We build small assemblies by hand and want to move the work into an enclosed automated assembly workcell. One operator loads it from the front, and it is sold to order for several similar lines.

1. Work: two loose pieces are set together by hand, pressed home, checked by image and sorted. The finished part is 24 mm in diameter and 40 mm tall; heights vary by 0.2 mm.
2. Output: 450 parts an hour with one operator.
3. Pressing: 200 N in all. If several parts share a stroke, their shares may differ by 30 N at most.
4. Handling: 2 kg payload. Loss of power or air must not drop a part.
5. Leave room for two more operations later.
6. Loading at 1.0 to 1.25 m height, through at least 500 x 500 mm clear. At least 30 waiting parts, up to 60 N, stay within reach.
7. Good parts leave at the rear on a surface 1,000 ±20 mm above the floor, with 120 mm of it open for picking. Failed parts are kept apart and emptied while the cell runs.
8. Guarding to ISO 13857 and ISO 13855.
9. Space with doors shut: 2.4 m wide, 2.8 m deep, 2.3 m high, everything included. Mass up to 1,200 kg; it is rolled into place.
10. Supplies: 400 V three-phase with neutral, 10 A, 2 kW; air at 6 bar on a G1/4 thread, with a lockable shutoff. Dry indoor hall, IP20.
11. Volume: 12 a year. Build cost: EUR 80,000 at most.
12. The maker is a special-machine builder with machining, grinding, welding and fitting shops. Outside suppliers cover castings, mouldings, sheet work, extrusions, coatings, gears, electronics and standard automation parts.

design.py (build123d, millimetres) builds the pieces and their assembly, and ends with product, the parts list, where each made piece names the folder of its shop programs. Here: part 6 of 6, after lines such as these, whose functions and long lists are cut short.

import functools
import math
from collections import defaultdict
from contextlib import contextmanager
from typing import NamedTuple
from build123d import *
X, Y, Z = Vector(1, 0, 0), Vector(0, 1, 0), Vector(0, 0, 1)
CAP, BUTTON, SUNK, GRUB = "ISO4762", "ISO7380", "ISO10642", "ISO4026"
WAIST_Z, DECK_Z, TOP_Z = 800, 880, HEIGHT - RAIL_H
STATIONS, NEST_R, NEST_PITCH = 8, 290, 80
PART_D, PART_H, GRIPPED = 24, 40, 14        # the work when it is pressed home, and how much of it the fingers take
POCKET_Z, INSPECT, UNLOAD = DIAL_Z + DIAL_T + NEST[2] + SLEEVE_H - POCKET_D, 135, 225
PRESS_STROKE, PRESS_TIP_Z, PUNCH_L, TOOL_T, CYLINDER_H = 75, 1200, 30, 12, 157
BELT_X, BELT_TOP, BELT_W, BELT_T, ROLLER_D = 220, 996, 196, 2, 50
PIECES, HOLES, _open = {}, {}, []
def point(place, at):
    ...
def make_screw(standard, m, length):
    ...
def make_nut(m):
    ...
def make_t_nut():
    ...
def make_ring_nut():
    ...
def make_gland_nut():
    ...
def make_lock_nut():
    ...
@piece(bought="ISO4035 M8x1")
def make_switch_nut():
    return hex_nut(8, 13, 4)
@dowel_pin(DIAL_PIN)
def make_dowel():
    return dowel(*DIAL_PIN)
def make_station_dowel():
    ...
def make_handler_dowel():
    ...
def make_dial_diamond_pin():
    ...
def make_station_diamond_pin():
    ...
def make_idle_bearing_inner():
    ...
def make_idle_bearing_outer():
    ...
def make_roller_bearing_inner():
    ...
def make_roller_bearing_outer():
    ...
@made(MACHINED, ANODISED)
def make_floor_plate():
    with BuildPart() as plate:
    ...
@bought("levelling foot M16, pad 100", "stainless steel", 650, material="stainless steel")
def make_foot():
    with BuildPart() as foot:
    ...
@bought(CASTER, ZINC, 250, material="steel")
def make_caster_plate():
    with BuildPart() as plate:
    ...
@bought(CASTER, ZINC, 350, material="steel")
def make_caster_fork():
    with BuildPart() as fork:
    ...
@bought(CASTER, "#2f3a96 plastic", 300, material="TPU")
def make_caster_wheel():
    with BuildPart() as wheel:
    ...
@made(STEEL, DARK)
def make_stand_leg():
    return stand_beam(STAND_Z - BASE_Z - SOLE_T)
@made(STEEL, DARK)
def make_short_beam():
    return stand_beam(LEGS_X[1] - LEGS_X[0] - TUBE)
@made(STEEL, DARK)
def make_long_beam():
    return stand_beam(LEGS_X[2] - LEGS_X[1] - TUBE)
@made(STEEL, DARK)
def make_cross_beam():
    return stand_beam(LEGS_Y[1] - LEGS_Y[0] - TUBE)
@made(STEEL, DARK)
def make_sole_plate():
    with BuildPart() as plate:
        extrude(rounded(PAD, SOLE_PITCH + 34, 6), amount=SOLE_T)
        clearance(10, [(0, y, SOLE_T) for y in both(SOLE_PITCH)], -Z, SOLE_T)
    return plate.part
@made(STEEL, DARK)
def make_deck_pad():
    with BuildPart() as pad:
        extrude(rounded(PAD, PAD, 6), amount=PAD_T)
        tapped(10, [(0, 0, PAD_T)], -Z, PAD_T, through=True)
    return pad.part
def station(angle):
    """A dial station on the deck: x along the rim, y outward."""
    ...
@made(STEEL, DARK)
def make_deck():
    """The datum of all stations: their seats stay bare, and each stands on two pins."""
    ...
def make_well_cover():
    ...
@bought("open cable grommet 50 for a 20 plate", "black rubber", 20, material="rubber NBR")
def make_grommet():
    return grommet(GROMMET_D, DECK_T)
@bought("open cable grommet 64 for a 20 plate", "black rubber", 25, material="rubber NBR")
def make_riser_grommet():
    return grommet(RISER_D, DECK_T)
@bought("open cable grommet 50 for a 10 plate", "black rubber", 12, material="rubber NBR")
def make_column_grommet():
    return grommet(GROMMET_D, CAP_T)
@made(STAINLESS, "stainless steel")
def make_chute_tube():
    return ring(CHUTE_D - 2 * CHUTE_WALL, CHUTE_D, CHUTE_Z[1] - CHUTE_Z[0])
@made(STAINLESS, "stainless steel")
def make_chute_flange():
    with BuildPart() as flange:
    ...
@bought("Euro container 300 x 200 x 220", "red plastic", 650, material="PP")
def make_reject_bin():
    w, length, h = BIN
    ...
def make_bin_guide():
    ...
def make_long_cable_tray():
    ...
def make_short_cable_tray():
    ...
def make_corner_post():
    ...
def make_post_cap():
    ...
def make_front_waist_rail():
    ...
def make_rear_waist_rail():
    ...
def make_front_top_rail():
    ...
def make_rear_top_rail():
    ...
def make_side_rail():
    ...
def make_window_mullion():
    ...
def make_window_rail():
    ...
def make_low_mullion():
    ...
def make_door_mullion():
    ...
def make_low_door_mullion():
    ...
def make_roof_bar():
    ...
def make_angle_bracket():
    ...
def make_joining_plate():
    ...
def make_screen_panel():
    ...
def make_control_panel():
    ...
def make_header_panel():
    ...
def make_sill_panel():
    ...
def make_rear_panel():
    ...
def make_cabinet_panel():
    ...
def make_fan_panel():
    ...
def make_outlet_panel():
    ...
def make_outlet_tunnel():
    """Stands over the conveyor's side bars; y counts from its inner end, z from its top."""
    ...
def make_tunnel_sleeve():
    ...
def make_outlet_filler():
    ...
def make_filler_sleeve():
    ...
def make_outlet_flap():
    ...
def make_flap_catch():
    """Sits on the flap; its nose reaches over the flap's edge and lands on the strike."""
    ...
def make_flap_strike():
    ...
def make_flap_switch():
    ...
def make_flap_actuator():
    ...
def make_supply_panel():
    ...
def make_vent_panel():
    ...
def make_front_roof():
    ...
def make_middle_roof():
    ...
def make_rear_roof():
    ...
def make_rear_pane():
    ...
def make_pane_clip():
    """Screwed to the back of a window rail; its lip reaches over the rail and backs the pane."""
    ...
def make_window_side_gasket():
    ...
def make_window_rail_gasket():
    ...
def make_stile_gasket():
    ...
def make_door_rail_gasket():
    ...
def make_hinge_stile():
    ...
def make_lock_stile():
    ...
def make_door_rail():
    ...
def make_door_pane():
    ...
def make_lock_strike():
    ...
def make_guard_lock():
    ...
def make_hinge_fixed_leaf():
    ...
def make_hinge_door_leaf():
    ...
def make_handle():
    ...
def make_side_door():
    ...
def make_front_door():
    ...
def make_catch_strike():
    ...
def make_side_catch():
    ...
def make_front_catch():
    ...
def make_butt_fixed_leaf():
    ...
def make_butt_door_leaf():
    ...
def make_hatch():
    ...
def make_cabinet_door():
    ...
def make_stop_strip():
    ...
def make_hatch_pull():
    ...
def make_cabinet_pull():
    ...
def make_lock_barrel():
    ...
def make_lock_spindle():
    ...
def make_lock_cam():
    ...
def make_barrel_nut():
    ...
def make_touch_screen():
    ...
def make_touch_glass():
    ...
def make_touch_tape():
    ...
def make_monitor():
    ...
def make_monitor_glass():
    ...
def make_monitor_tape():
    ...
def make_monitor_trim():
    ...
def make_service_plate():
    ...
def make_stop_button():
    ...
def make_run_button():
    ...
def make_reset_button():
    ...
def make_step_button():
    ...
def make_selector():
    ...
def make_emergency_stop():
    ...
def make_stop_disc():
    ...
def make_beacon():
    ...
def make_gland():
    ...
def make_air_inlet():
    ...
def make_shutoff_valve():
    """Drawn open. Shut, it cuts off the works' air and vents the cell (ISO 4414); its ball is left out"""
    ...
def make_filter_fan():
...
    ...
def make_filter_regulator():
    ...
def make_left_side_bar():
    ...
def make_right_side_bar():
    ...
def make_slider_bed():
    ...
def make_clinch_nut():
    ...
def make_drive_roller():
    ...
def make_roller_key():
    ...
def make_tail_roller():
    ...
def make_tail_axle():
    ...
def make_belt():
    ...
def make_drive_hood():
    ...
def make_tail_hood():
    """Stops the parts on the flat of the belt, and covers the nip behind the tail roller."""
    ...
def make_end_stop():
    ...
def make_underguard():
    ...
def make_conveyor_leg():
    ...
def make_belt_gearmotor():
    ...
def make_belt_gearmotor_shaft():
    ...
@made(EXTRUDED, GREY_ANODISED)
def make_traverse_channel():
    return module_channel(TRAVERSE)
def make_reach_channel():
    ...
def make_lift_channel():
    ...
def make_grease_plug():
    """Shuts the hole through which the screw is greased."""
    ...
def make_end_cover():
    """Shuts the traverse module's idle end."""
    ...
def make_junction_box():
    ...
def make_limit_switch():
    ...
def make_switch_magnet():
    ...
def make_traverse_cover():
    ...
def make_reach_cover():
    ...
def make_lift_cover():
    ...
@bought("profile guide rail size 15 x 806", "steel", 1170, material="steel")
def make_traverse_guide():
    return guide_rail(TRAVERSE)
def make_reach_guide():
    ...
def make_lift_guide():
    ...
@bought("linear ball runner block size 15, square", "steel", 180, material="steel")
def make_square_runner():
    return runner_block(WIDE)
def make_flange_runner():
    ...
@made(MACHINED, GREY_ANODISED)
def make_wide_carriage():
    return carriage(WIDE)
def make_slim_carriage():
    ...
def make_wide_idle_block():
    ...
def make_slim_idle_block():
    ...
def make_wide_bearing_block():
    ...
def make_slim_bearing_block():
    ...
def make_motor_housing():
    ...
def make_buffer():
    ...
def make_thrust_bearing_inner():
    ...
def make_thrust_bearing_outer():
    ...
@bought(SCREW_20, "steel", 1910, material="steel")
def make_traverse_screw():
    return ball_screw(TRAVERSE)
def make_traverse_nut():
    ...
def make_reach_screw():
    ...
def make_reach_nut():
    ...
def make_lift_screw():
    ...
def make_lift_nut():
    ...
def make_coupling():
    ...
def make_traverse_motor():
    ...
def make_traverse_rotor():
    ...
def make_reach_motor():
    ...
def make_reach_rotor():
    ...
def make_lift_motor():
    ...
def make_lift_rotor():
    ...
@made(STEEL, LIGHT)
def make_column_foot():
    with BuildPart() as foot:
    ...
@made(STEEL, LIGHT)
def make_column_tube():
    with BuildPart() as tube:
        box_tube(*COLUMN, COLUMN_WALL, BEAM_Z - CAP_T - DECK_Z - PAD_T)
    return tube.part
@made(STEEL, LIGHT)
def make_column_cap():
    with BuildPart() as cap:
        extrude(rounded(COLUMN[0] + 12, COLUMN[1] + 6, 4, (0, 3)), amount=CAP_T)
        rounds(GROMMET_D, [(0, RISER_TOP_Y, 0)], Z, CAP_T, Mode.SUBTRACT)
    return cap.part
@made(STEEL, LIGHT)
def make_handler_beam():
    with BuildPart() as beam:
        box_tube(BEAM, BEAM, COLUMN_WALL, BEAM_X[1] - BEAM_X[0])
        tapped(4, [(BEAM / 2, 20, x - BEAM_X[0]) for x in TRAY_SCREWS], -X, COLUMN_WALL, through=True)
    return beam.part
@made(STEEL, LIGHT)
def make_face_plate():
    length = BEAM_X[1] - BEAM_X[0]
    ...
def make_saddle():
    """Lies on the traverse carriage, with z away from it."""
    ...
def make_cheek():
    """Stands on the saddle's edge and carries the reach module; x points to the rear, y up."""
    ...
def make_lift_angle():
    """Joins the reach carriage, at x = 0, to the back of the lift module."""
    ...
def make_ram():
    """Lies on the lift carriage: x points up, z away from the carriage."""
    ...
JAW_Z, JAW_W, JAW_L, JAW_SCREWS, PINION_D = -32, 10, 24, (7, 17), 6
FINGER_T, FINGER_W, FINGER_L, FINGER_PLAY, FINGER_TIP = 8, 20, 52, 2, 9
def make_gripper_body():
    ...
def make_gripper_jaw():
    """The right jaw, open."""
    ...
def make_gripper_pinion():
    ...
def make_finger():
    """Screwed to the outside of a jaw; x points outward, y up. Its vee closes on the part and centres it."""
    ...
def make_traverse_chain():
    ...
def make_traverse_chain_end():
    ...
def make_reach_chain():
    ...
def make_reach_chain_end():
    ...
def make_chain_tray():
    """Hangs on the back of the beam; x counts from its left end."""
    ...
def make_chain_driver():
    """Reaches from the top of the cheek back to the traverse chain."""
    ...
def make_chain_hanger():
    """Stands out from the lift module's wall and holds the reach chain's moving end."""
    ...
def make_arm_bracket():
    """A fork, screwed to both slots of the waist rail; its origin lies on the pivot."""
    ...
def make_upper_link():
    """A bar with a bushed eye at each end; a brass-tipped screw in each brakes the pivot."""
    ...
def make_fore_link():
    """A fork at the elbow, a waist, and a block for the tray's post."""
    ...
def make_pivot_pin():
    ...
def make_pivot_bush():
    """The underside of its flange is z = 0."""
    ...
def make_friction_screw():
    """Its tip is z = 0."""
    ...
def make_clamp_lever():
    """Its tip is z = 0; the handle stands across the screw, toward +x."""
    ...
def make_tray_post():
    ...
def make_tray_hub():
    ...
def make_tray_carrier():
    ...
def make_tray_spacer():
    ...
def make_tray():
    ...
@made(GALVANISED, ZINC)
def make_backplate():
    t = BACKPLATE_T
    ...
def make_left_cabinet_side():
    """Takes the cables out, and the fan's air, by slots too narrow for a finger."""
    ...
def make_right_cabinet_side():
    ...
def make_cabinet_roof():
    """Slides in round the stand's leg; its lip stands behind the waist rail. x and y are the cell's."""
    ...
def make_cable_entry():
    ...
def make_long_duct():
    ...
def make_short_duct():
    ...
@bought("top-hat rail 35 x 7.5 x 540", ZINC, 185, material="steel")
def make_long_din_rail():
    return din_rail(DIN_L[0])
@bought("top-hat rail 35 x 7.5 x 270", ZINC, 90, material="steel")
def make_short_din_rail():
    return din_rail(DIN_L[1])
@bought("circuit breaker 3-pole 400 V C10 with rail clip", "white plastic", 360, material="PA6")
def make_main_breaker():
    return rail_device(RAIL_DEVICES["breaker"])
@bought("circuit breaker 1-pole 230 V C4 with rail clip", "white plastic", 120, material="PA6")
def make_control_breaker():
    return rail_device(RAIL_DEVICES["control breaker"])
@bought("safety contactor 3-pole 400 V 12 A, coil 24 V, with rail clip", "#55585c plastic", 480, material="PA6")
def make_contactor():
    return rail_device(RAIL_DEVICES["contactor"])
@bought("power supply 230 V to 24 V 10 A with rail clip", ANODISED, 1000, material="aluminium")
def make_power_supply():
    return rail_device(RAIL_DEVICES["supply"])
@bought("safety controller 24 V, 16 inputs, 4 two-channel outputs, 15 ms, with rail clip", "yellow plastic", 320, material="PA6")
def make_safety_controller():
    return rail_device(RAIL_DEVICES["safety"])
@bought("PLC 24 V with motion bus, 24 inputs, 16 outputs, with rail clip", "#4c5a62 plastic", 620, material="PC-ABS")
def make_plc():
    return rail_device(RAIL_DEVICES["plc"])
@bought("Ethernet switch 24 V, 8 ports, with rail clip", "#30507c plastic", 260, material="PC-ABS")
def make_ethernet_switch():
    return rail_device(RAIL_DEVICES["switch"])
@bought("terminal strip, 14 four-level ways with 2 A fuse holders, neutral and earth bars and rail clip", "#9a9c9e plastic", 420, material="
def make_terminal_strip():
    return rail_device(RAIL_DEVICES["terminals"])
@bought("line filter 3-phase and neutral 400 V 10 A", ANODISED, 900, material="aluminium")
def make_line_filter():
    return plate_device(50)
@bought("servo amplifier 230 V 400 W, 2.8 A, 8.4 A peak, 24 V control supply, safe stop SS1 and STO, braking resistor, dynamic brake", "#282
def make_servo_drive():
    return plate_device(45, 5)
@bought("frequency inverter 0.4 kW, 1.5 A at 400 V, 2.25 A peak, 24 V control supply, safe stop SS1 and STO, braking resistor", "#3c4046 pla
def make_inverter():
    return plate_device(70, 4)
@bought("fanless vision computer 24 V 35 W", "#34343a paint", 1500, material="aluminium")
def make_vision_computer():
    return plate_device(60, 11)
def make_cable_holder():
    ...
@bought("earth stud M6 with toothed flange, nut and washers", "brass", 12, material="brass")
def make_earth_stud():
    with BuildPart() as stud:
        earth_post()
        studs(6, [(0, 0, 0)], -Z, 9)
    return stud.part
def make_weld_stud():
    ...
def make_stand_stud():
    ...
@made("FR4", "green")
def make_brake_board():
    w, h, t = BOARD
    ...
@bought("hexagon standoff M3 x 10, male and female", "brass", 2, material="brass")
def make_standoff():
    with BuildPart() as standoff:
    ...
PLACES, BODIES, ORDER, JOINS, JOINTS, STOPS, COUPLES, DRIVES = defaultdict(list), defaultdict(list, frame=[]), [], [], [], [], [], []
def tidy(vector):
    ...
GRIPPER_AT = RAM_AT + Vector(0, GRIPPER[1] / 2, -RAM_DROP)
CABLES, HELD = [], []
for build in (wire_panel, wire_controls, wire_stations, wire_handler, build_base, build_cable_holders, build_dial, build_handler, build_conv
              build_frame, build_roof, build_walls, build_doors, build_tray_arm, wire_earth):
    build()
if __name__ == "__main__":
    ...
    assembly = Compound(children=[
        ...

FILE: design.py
        *[place * make_traverse_nut() for place in PLACES["Traverse nut"]],  # Traverse nut
        *[place * make_idle_bearing_inner() for place in PLACES["Idle bearing inner"]],  # Idle bearing inner
        *[place * make_idle_bearing_outer() for place in PLACES["Idle bearing outer"]],  # Idle bearing outer
        *[place * make_wide_idle_block() for place in PLACES["Wide idle block"]],  # Wide idle block
        *[place * make_buffer() for place in PLACES["Buffer"]],  # Buffer
        *[place * make_screw(CAP, 5, 16) for place in PLACES["Cap screw M5x16"]],  # Cap screw M5x16
        *[place * make_wide_bearing_block() for place in PLACES["Wide bearing block"]],  # Wide bearing block
        *[place * make_thrust_bearing_inner() for place in PLACES["Thrust bearing inner"]],  # Thrust bearing inner
        *[place * make_thrust_bearing_outer() for place in PLACES["Thrust bearing outer"]],  # Thrust bearing outer
        *[place * make_lock_nut() for place in PLACES["Lock nut"]],  # Lock nut
        *[place * make_motor_housing() for place in PLACES["Motor housing"]],  # Motor housing
        *[place * make_screw(CAP, 5, 55) for place in PLACES["Cap screw M5x55"]],  # Cap screw M5x55
        *[place * make_coupling() for place in PLACES["Coupling"]],  # Coupling
        *[place * make_traverse_motor() for place in PLACES["Traverse motor"]],  # Traverse motor
        *[place * make_traverse_rotor() for place in PLACES["Traverse rotor"]],  # Traverse rotor
        *[place * make_screw(CAP, 5, 20) for place in PLACES["Cap screw M5x20"]],  # Cap screw M5x20
        *[place * make_traverse_cover() for place in PLACES["Traverse cover"]],  # Traverse cover
        *[place * make_chain_tray() for place in PLACES["Chain tray"]],  # Chain tray
        *[place * make_saddle() for place in PLACES["Saddle"]],  # Saddle
        *[place * make_cheek() for place in PLACES["Cheek"]],  # Cheek
        *[place * make_screw(CAP, 6, 25) for place in PLACES["Cap screw M6x25"]],  # Cap screw M6x25
        *[place * make_reach_channel() for place in PLACES["Reach channel"]],  # Reach channel
        *[place * make_reach_guide() for place in PLACES["Reach guide"]],  # Reach guide
        *[place * make_flange_runner() for place in PLACES["Flange runner"]],  # Flange runner
        *[place * make_slim_carriage() for place in PLACES["Slim carriage"]],  # Slim carriage
        *[place * make_screw(CAP, 5, 45) for place in PLACES["Cap screw M5x45"]],  # Cap screw M5x45
        *[place * make_reach_screw() for place in PLACES["Reach screw"]],  # Reach screw
        *[place * make_reach_nut() for place in PLACES["Reach nut"]],  # Reach nut
        *[place * make_slim_idle_block() for place in PLACES["Slim idle block"]],  # Slim idle block
        *[place * make_slim_bearing_block() for place in PLACES["Slim bearing block"]],  # Slim bearing block
        *[place * make_reach_motor() for place in PLACES["Reach motor"]],  # Reach motor
        *[place * make_reach_rotor() for place in PLACES["Reach rotor"]],  # Reach rotor
        *[place * make_reach_cover() for place in PLACES["Reach cover"]],  # Reach cover
        *[place * make_lift_angle() for place in PLACES["Lift angle"]],  # Lift angle
        *[place * make_lift_channel() for place in PLACES["Lift channel"]],  # Lift channel
        *[place * make_lift_guide() for place in PLACES["Lift guide"]],  # Lift guide
        *[place * make_lift_screw() for place in PLACES["Lift screw"]],  # Lift screw
        *[place * make_lift_nut() for place in PLACES["Lift nut"]],  # Lift nut
        *[place * make_lift_motor() for place in PLACES["Lift motor"]],  # Lift motor
        *[place * make_lift_rotor() for place in PLACES["Lift rotor"]],  # Lift rotor
        *[place * make_lift_cover() for place in PLACES["Lift cover"]],  # Lift cover
        *[place * make_ram() for place in PLACES["Ram"]],  # Ram
        *[place * make_gripper_body() for place in PLACES["Gripper body"]],  # Gripper body
        *[place * make_gripper_pinion() for place in PLACES["Gripper pinion"]],  # Gripper pinion
        *[place * make_gripper_jaw() for place in PLACES["Gripper jaw"]],  # Gripper jaw
        *[place * make_finger() for place in PLACES["Finger"]],  # Finger
        *[place * make_traverse_chain() for place in PLACES["Traverse chain"]],  # Traverse chain
        *[place * make_traverse_chain_end() for place in PLACES["Traverse chain end"]],  # Traverse chain end
        *[place * make_chain_driver() for place in PLACES["Chain driver"]],  # Chain driver
        *[place * make_screw(BUTTON, 4, 10) for place in PLACES["Button screw M4x10"]],  # Button screw M4x10
        *[place * make_reach_chain() for place in PLACES["Reach chain"]],  # Reach chain
        *[place * make_reach_chain_end() for place in PLACES["Reach chain end"]],  # Reach chain end
        *[place * make_chain_hanger() for place in PLACES["Chain hanger"]],  # Chain hanger
        *[place * make_conveyor_leg() for place in PLACES["Conveyor leg"]],  # Conveyor leg
        *[place * make_right_side_bar() for place in PLACES["Right side bar"]],  # Right side bar
        *[place * make_roller_bearing_inner() for place in PLACES["Roller bearing inner"]],  # Roller bearing inner
        *[place * make_roller_bearing_outer() for place in PLACES["Roller bearing outer"]],  # Roller bearing outer
        *[place * make_drive_roller() for place in PLACES["Drive roller"]],  # Drive roller
        *[place * make_roller_key() for place in PLACES["Roller key"]],  # Roller key
        *[place * make_tail_roller() for place in PLACES["Tail roller"]],  # Tail roller
        *[place * make_tail_axle() for place in PLACES["Tail axle"]],  # Tail axle
        *[place * make_slider_bed() for place in PLACES["Slider bed"]],  # Slider bed
        *[place * make_clinch_nut() for place in PLACES["Clinch nut"]],  # Clinch nut
        *[place * make_screw(SUNK, 5, 25) for place in PLACES["Countersunk screw M5x25"]],  # Countersunk screw M5x25
        *[place * make_belt() for place in PLACES["Belt"]],  # Belt
        *[place * make_left_side_bar() for place in PLACES["Left side bar"]],  # Left side bar
        *[place * make_end_stop() for place in PLACES["End stop"]],  # End stop
        *[place * make_screw(CAP, 5, 50) for place in PLACES["Cap screw M5x50"]],  # Cap screw M5x50
        *[place * make_drive_hood() for place in PLACES["Drive hood"]],  # Drive hood
        *[place * make_tail_hood() for place in PLACES["Tail hood"]],  # Tail hood
        *[place * make_underguard() for place in PLACES["Underguard"]],  # Underguard
        *[place * make_belt_gearmotor() for place in PLACES["Belt gearmotor"]],  # Belt gearmotor
        *[place * make_belt_gearmotor_shaft() for place in PLACES["Belt gearmotor shaft"]],  # Belt gearmotor shaft
        *[place * make_screw(CAP, 6, 70) for place in PLACES["Cap screw M6x70"]],  # Cap screw M6x70
        *[place * make_screw(CAP, 8, 70) for place in PLACES["Cap screw M8x70"]],  # Cap screw M8x70
        *[place * make_press_foot() for place in PLACES["Press foot"]],  # Press foot
        *[place * make_press_column() for place in PLACES["Press column"]],  # Press column
        *[place * make_press_head() for place in PLACES["Press head"]],  # Press head
        *[place * make_screw(CAP, 8, 35) for place in PLACES["Cap screw M8x35"]],  # Cap screw M8x35
        *[place * make_press_cylinder() for place in PLACES["Press cylinder"]],  # Press cylinder
        *[place * make_press_slide() for place in PLACES["Press slide"]],  # Press slide
        *[place * make_tool_plate() for place in PLACES["Tool plate"]],  # Tool plate
        *[place * make_punch() for place in PLACES["Punch"]],  # Punch
        *[place * make_screw(CAP, 8, 30) for place in PLACES["Cap screw M8x30"]],  # Cap screw M8x30
        *[place * make_camera_rod() for place in PLACES["Camera rod"]],  # Camera rod
        *[place * make_sensor_rod() for place in PLACES["Sensor rod"]],  # Sensor rod
        *[place * make_camera_arm() for place in PLACES["Camera arm"]],  # Camera arm
        *[place * make_eye_holder() for place in PLACES["Eye holder"]],  # Eye holder
        *[place * make_camera() for place in PLACES["Camera"]],  # Camera
        *[place * make_belt_eye() for place in PLACES["Belt eye"]],  # Belt eye
        *[place * make_guard_foot() for place in PLACES["Guard foot"]],  # Guard foot
        *[place * make_finger_guard() for place in PLACES["Finger guard"]],  # Finger guard
        *[place * make_screw(BUTTON, 6, 20) for place in PLACES["Button screw M6x20"]],  # Button screw M6x20
        *[place * make_nut(6) for place in PLACES["Nut M6"]],  # Nut M6
        *[place * make_air_bracket() for place in PLACES["Air bracket"]],  # Air bracket
        *[place * make_valve_island() for place in PLACES["Valve island"]],  # Valve island
        *[place * make_screw(CAP, 4, 30) for place in PLACES["Cap screw M4x30"]],  # Cap screw M4x30
        *[place * make_filter_regulator() for place in PLACES["Filter regulator"]],  # Filter regulator
        *[place * make_screw(CAP, 4, 10) for place in PLACES["Cap screw M4x10"]],  # Cap screw M4x10
        *[place * make_corner_post() for place in PLACES["Corner post"]],  # Corner post
        *[place * make_screw(CAP, 8, 40) for place in PLACES["Cap screw M8x40"]],  # Cap screw M8x40
        *[place * make_t_nut() for place in PLACES["T nut"]],  # T nut
        *[place * make_low_mullion() for place in PLACES["Low mullion"]],  # Low mullion
        *[place * make_side_rail() for place in PLACES["Side rail"]],  # Side rail
        *[place * make_angle_bracket() for place in PLACES["Angle bracket"]],  # Angle bracket
        *[place * make_screw(BUTTON, 6, 16) for place in PLACES["Button screw M6x16"]],  # Button screw M6x16
        *[place * make_door_mullion() for place in PLACES["Door mullion"]],  # Door mullion
        *[place * make_screw(CAP, 8, 90) for place in PLACES["Cap screw M8x90"]],  # Cap screw M8x90
        *[place * make_low_door_mullion() for place in PLACES["Low door mullion"]],  # Low door mullion
        *[place * make_joining_plate() for place in PLACES["Joining plate"]],  # Joining plate
        *[place * make_front_waist_rail() for place in PLACES["Front waist rail"]],  # Front waist rail
        *[place * make_window_mullion() for place in PLACES["Window mullion"]],  # Window mullion
        *[place * make_window_rail() for place in PLACES["Window rail"]],  # Window rail
        *[place * make_front_top_rail() for place in PLACES["Front top rail"]],  # Front top rail
        *[place * make_rear_waist_rail() for place in PLACES["Rear waist rail"]],  # Rear waist rail
        *[place * make_rear_pane() for place in PLACES["Rear pane"]],  # Rear pane
        *[place * make_window_side_gasket() for place in PLACES["Window side gasket"]],  # Window side gasket
        *[place * make_window_rail_gasket() for place in PLACES["Window rail gasket"]],  # Window rail gasket
        *[place * make_rear_top_rail() for place in PLACES["Rear top rail"]],  # Rear top rail
        *[place * make_roof_bar() for place in PLACES["Roof bar"]],  # Roof bar
        *[place * make_post_cap() for place in PLACES["Post cap"]],  # Post cap
        *[place * make_front_roof() for place in PLACES["Front roof"]],  # Front roof
        *[place * make_screw(BUTTON, 6, 10) for place in PLACES["Button screw M6x10"]],  # Button screw M6x10
        *[place * make_middle_roof() for place in PLACES["Middle roof"]],  # Middle roof
        *[place * make_rear_roof() for place in PLACES["Rear roof"]],  # Rear roof
        *[place * make_beacon() for place in PLACES["Beacon"]],  # Beacon
        *[place * make_ring_nut() for place in PLACES["Ring nut"]],  # Ring nut
        *[place * make_gland() for place in PLACES["Gland"]],  # Gland
        *[place * make_gland_nut() for place in PLACES["Gland nut"]],  # Gland nut
        *[place * make_apron_pillar() for place in PLACES["Apron pillar"]],  # Apron pillar
        *[place * make_apron() for place in PLACES["Apron"]],  # Apron
        *[place * make_screw(CAP, 5, 10) for place in PLACES["Cap screw M5x10"]],  # Cap screw M5x10
        *[place * make_part_sensor() for place in PLACES["Part sensor"]],  # Part sensor
        *[place * make_amplifier() for place in PLACES["Amplifier"]],  # Amplifier
        *[place * make_screen_panel() for place in PLACES["Screen panel"]],  # Screen panel
        *[place * make_control_panel() for place in PLACES["Control panel"]],  # Control panel
        *[place * make_header_panel() for place in PLACES["Header panel"]],  # Header panel
        *[place * make_sill_panel() for place in PLACES["Sill panel"]],  # Sill panel
        *[place * make_fan_panel() for place in PLACES["Fan panel"]],  # Fan panel
        *[place * make_rear_panel() for place in PLACES["Rear panel"]],  # Rear panel
        *[place * make_outlet_panel() for place in PLACES["Outlet panel"]],  # Outlet panel
        *[place * make_vent_panel() for place in PLACES["Vent panel"]],  # Vent panel
        *[place * make_supply_panel() for place in PLACES["Supply panel"]],  # Supply panel
        *[place * make_weld_stud() for place in PLACES["Weld stud"]],  # Weld stud
        *[place * make_cabinet_panel() for place in PLACES["Cabinet panel"]],  # Cabinet panel
        *[place * make_cabinet_door() for place in PLACES["Cabinet door"]],  # Cabinet door
        *[place * make_butt_fixed_leaf() for place in PLACES["Butt fixed leaf"]],  # Butt fixed leaf
        *[place * make_butt_door_leaf() for place in PLACES["Butt door leaf"]],  # Butt door leaf
        *[place * make_stop_strip() for place in PLACES["Stop strip"]],  # Stop strip
        *[place * make_cabinet_pull() for place in PLACES["Cabinet pull"]],  # Cabinet pull
        *[place * make_nut(4) for place in PLACES["Nut M4"]],  # Nut M4
        *[place * make_lock_barrel() for place in PLACES["Lock barrel"]],  # Lock barrel
        *[place * make_lock_spindle() for place in PLACES["Lock spindle"]],  # Lock spindle
        *[place * make_barrel_nut() for place in PLACES["Barrel nut"]],  # Barrel nut
        *[place * make_lock_cam() for place in PLACES["Lock cam"]],  # Lock cam
        *[place * make_screw(BUTTON, 5, 8) for place in PLACES["Button screw M5x8"]],  # Button screw M5x8
        *[place * make_touch_screen() for place in PLACES["Touch screen"]],  # Touch screen
        *[place * make_touch_tape() for place in PLACES["Touch tape"]],  # Touch tape
        *[place * make_touch_glass() for place in PLACES["Touch glass"]],  # Touch glass
        *[place * make_monitor_trim() for place in PLACES["Monitor trim"]],  # Monitor trim
        *[place * make_monitor() for place in PLACES["Monitor"]],  # Monitor
        *[place * make_monitor_tape() for place in PLACES["Monitor tape"]],  # Monitor tape
        *[place * make_monitor_glass() for place in PLACES["Monitor glass"]],  # Monitor glass
        *[place * make_service_plate() for place in PLACES["Service plate"]],  # Service plate
        *[place * make_filter_fan() for place in PLACES["Filter fan"]],  # Filter fan
        *[place * make_main_switch() for place in PLACES["Main switch"]],  # Main switch
        *[place * make_stop_disc() for place in PLACES["Stop disc"]],  # Stop disc
        *[place * make_emergency_stop() for place in PLACES["Emergency stop"]],  # Emergency stop
        *[place * make_stop_button() for place in PLACES["Stop button"]],  # Stop button
        *[place * make_run_button() for place in PLACES["Run button"]],  # Run button
        *[place * make_reset_button() for place in PLACES["Reset button"]],  # Reset button
        *[place * make_step_button() for place in PLACES["Step button"]],  # Step button
        *[place * make_selector() for place in PLACES["Selector"]],  # Selector
        *[place * make_air_inlet() for place in PLACES["Air inlet"]],  # Air inlet
        *[place * make_jamb_liner() for place in PLACES["Jamb liner"]],  # Jamb liner
        *[place * make_curtain_channel() for place in PLACES["Curtain channel"]],  # Curtain channel
        *[place * make_curtain_bar() for place in PLACES["Curtain bar"]],  # Curtain bar
        *[place * make_outlet_flap() for place in PLACES["Outlet flap"]],  # Outlet flap
        *[place * make_screw(BUTTON, 4, 20) for place in PLACES["Button screw M4x20"]],  # Button screw M4x20
        *[place * make_flap_switch() for place in PLACES["Flap switch"]],  # Flap switch
        *[place * make_flap_actuator() for place in PLACES["Flap actuator"]],  # Flap actuator
        *[place * make_hinge_fixed_leaf() for place in PLACES["Hinge fixed leaf"]],  # Hinge fixed leaf
        *[place * make_hinge_door_leaf() for place in PLACES["Hinge door leaf"]],  # Hinge door leaf
        *[place * make_screw(SUNK, 6, 16) for place in PLACES["Countersunk screw M6x16"]],  # Countersunk screw M6x16
        *[place * make_guard_lock() for place in PLACES["Guard lock"]],  # Guard lock
        *[place * make_hinge_stile() for place in PLACES["Hinge stile"]],  # Hinge stile
        *[place * make_door_rail() for place in PLACES["Door rail"]],  # Door rail
        *[place * make_screw(CAP, 6, 40) for place in PLACES["Cap screw M6x40"]],  # Cap screw M6x40
        *[place * make_door_pane() for place in PLACES["Door pane"]],  # Door pane
        *[place * make_stile_gasket() for place in PLACES["Stile gasket"]],  # Stile gasket
        *[place * make_door_rail_gasket() for place in PLACES["Door rail gasket"]],  # Door rail gasket
        *[place * make_lock_stile() for place in PLACES["Lock stile"]],  # Lock stile
        *[place * make_handle() for place in PLACES["Handle"]],  # Handle
        *[place * make_lock_strike() for place in PLACES["Lock strike"]],  # Lock strike
        *[place * make_screw(BUTTON, 5, 35) for place in PLACES["Button screw M5x35"]],  # Button screw M5x35
        *[place * make_side_catch() for place in PLACES["Side catch"]],  # Side catch
        *[place * make_side_door() for place in PLACES["Side door"]],  # Side door
        *[place * make_catch_strike() for place in PLACES["Catch strike"]],  # Catch strike
        *[place * make_front_catch() for place in PLACES["Front catch"]],  # Front catch
        *[place * make_front_door() for place in PLACES["Front door"]],  # Front door
        *[place * make_hatch() for place in PLACES["Hatch"]],  # Hatch
        *[place * make_hatch_pull() for place in PLACES["Hatch pull"]],  # Hatch pull
        *[place * make_arm_bracket() for place in PLACES["Arm bracket"]],  # Arm bracket
        *[place * make_upper_link() for place in PLACES["Upper link"]],  # Upper link
        *[place * make_fore_link() for place in PLACES["Fore link"]],  # Fore link
        *[place * make_tray_post() for place in PLACES["Tray post"]],  # Tray post
        *[place * make_tray_hub() for place in PLACES["Tray hub"]],  # Tray hub
        *[place * make_tray_carrier() for place in PLACES["Tray carrier"]],  # Tray carrier
        *[place * make_screw(BUTTON, 5, 16) for place in PLACES["Button screw M5x16"]],  # Button screw M5x16
        *[place * make_tray_spacer() for place in PLACES["Tray spacer"]],  # Tray spacer
        *[place * make_tray() for place in PLACES["Tray"]],  # Tray
        *[place * make_clamp_lever() for place in PLACES["Clamp lever"]],  # Clamp lever
        *[place * make_left_cabinet_side() for place in PLACES["Left cabinet side"]],  # Left cabinet side
        *[place * make_right_cabinet_side() for place in PLACES["Right cabinet side"]],  # Right cabinet side
        *[place * make_cabinet_roof() for place in PLACES["Cabinet roof"]],  # Cabinet roof
        *[place * make_cable_entry() for place in PLACES["Cable entry"]],  # Cable entry
        *[place * make_long_duct() for place in PLACES["Long duct"]],  # Long duct
        *[place * make_short_duct() for place in PLACES["Short duct"]],  # Short duct
        *[place * make_stand_stud() for place in PLACES["Stand stud"]],  # Stand stud
        *[place * make_bin_guide() for place in PLACES["Bin guide"]],  # Bin guide
        *[place * make_long_cable_tray() for place in PLACES["Long cable tray"]],  # Long cable tray
        *[place * make_short_cable_tray() for place in PLACES["Short cable tray"]],  # Short cable tray
        *[place * make_cable_holder() for place in PLACES["Cable holder"]],  # Cable holder
        *[place * make_station_dowel() for place in PLACES["Station dowel"]],  # Station dowel
        *[place * make_station_diamond_pin() for place in PLACES["Station diamond pin"]],  # Station diamond pin
        *[place * make_dial_diamond_pin() for place in PLACES["Dial diamond pin"]],  # Dial diamond pin
        *[place * make_handler_dowel() for place in PLACES["Handler dowel"]],  # Handler dowel
        *[place * make_well_cover() for place in PLACES["Well cover"]],  # Well cover
        *[place * make_punch_cushion() for place in PLACES["Punch cushion"]],  # Punch cushion
        *[place * make_switch_magnet() for place in PLACES["Switch magnet"]],  # Switch magnet
        *[place * make_limit_switch() for place in PLACES["Limit switch"]],  # Limit switch
        *[place * make_grease_plug() for place in PLACES["Grease plug"]],  # Grease plug
        *[place * make_end_cover() for place in PLACES["End cover"]],  # End cover
        *[place * make_junction_box() for place in PLACES["Junction box"]],  # Junction box
        *[place * make_pane_clip() for place in PLACES["Pane clip"]],  # Pane clip
        *[place * make_load_lamp() for place in PLACES["Load lamp"]],  # Load lamp
        *[place * make_flap_strike() for place in PLACES["Flap strike"]],  # Flap strike
        *[place * make_flap_catch() for place in PLACES["Flap catch"]],  # Flap catch
        *[place * make_outlet_filler() for place in PLACES["Outlet filler"]],  # Outlet filler
        *[place * make_outlet_tunnel() for place in PLACES["Outlet tunnel"]],  # Outlet tunnel
        *[place * make_tunnel_sleeve() for place in PLACES["Tunnel sleeve"]],  # Tunnel sleeve
        *[place * make_pivot_bush() for place in PLACES["Pivot bush"]],  # Pivot bush
        *[place * make_pivot_pin() for place in PLACES["Pivot pin"]],  # Pivot pin
        *[place * make_friction_screw() for place in PLACES["Friction screw"]],  # Friction screw
        *[place * make_screw(BUTTON, 3, 10) for place in PLACES["Button screw M3x10"]],  # Button screw M3x10
        *[place * make_screw(CAP, 3, 25) for place in PLACES["Cap screw M3x25"]],  # Cap screw M3x25
        *[place * make_screw(CAP, 6, 16) for place in PLACES["Cap screw M6x16"]],  # Cap screw M6x16
        *[place * make_screw(BUTTON, 4, 12) for place in PLACES["Button screw M4x12"]],  # Button screw M4x12
        *[place * make_filler_sleeve() for place in PLACES["Filler sleeve"]],  # Filler sleeve
        *[place * make_guard_sleeve() for place in PLACES["Guard sleeve"]],  # Guard sleeve
        *[place * make_screw(BUTTON, 6, 25) for place in PLACES["Button screw M6x25"]],  # Button screw M6x25
        *[place * make_shutoff_valve() for place in PLACES["Shutoff valve"]],  # Shutoff valve
    ])
    tip = GRIPPER_AT + Z * (JAW_Z - FINGER_L)
    pick = point(station(UNLOAD), (NEST_PITCH / 2, 0, POCKET_Z + PART_H - GRIPPED - DECK_Z)) - tip
    product = {
        "name": "Enclosed automated assembly workcell",
        "yearly": 12,
        "pieces": PIECES,
        "bodies": BODIES,
        "joins": JOINS,
        "joints": JOINTS,
        "stops": STOPS,
        "couples": COUPLES,
        "drives": DRIVES,
        "tools": [{"on": "Gripper body-1", "at": tidy(tip), "payload_kg": 2}],

        # Supply rails
        #   400 V three-phase and neutral, 10 A, wired in on site: rear gland > main switch > main breaker > line filter > two safety contactors in series >
        #     the inverters, and the servo drives, each on a phase of its own and neutral (5 x 2.5 mm2, then 1.5 mm2)
        #   230 V, 4 A: line filter > control breaker > power supply;  24 V, 10 A: power supply > terminal strip, a 2 A fuse for each way > all controls, and the
        #     control supply of the five drives, which keep their bus and encoders when the contactors open; 7.5 A in use
        #   earth: main switch > earth bar > floor plate > a stud each on deck, stand, guard frame, supply panel and the six sheet doors; each motor by a core of its
        #     lead; the backplate by its rail; cabinet walls and fixed panels by their bare screw seats and toothed T-nuts
        #   air, 6 bar: lockable shutoff valve > rear inlet > filter regulator, set to 5 bar > soft-start dump valve > the gripper's 5/2 valve, and the press
        #     safety valve > rod lock and the press's 5/2 valve
        # Motors; all leads in the chains are of the kind that is rated for bends of 4 diameters (24 for the thickest, in R28), and lie in one layer
        #   traverse, reach, lift: a servo drive each, by a 6 mm motor lead of 4 x 0.5 mm2 (2.8 A, 8.4 A peak) and a 5 mm encoder lead
        #   lift brake: lift drive's brake output > brake board's relay > a 4 mm lead of its own; it falls shut without 24 V
        #   dial and belt: an inverter each, by an 8 and a 7 mm lead; the dial's brake hangs on its inverter's relay by two more cores, and falls shut without them
        #   press and gripper: two air tubes each, and one for the rod lock;  fan, touch screen, monitor and camera: 24 V from the terminal strip
        # Safety controller; its outputs have two channels, and leads to the drives' SS1 inputs, both contactor coils and the island's two safety valves
        #   light curtain: the drives brake under power and then drop their torque (SS1); the press safety valve vents the press, and its rod lock holds it.
        #     Mains and the gripper's air stay on. The next cycle is started by the white button on the front, outside the curtain
        #   both emergency stops, both guard locks, flap switch: the same, and 0.1 s later the contactors and the dump valve drop; the gripper's spring keeps the part
        # Inputs, by 4 and 5 mm multicore leads
        #   each servo drive: the two limit switches of its axis
        #   PLC: dwell switch, belt eye, reed switches, pressure switch, part sensors' amplifier, buttons and selectors; it sets beacon, load lamp and the 5/2 valves
        #   Ethernet: PLC, touch screen, vision computer and the works' network (roof gland); camera and monitor hang on the vision computer
        "cables": CABLES,
        "order": ORDER,
        "show": [{"move": {"dial": 360 / STATIONS, "traverse": pick.X, "reach": pick.Y}, "seconds": 1},
                 {"move": {"press": PRESS_STROKE, "lift": pick.Z}, "seconds": 0.8},
                 {"move": {"gripper": FINGER_PLAY}, "seconds": 0.2},
                 {"move": {"press": 0, "lift": 0}, "seconds": 0.8},
                 {"move": {"dial": 720 / STATIONS, "traverse": BELT_X - tip.X, "reach": 0}, "seconds": 1.2},
                 {"move": {"lift": pick.Z + BELT_TOP - POCKET_Z}, "seconds": 0.7},
                 {"move": {"gripper": 0}, "seconds": 0.2},
                 {"move": {"lift": 0, "conveyor": 360}, "seconds": 1.1}],
        # At a trial assembly each of these pairs is set with an indicator and screwed, and its dowel holes are drilled and reamed in line through both.
        "tolerances": {"together": [["Deck", "Column foot"], ["Deck", "Press foot"], ["Dial", "Nest plate"],
                                    ["Face plate", "Traverse channel"], ["Saddle", "Wide carriage"], ["Cheek", "Saddle"], ["Cheek", "Reach channel"],
                                    ["Lift angle", "Slim carriage"], ["Lift angle", "Lift channel"], ["Ram", "Slim carriage"],
                                    *([channel, f"{size} {end} block"] for channel, size in (("Traverse channel", "Wide"), ("Reach channel", "Slim"), ("Lift channel", "Slim"))
                                      for end in ("idle", "bearing"))]},
        "carries": [{"on": ["Tray-1"], "newtons": 60}],
        "spec": {"grams": 930000,
                 "size": [None, None, 2056], "volts": 400, "watts": 2000, "ip": 20, "mates": [["Shutoff valve-1", "G1/4"]],
                 "work": [{"drive": "press", "by": "fluid", "out": "press", "travel": PRESS_STROKE, "newtons": 200, "rated": 245}]},
    }
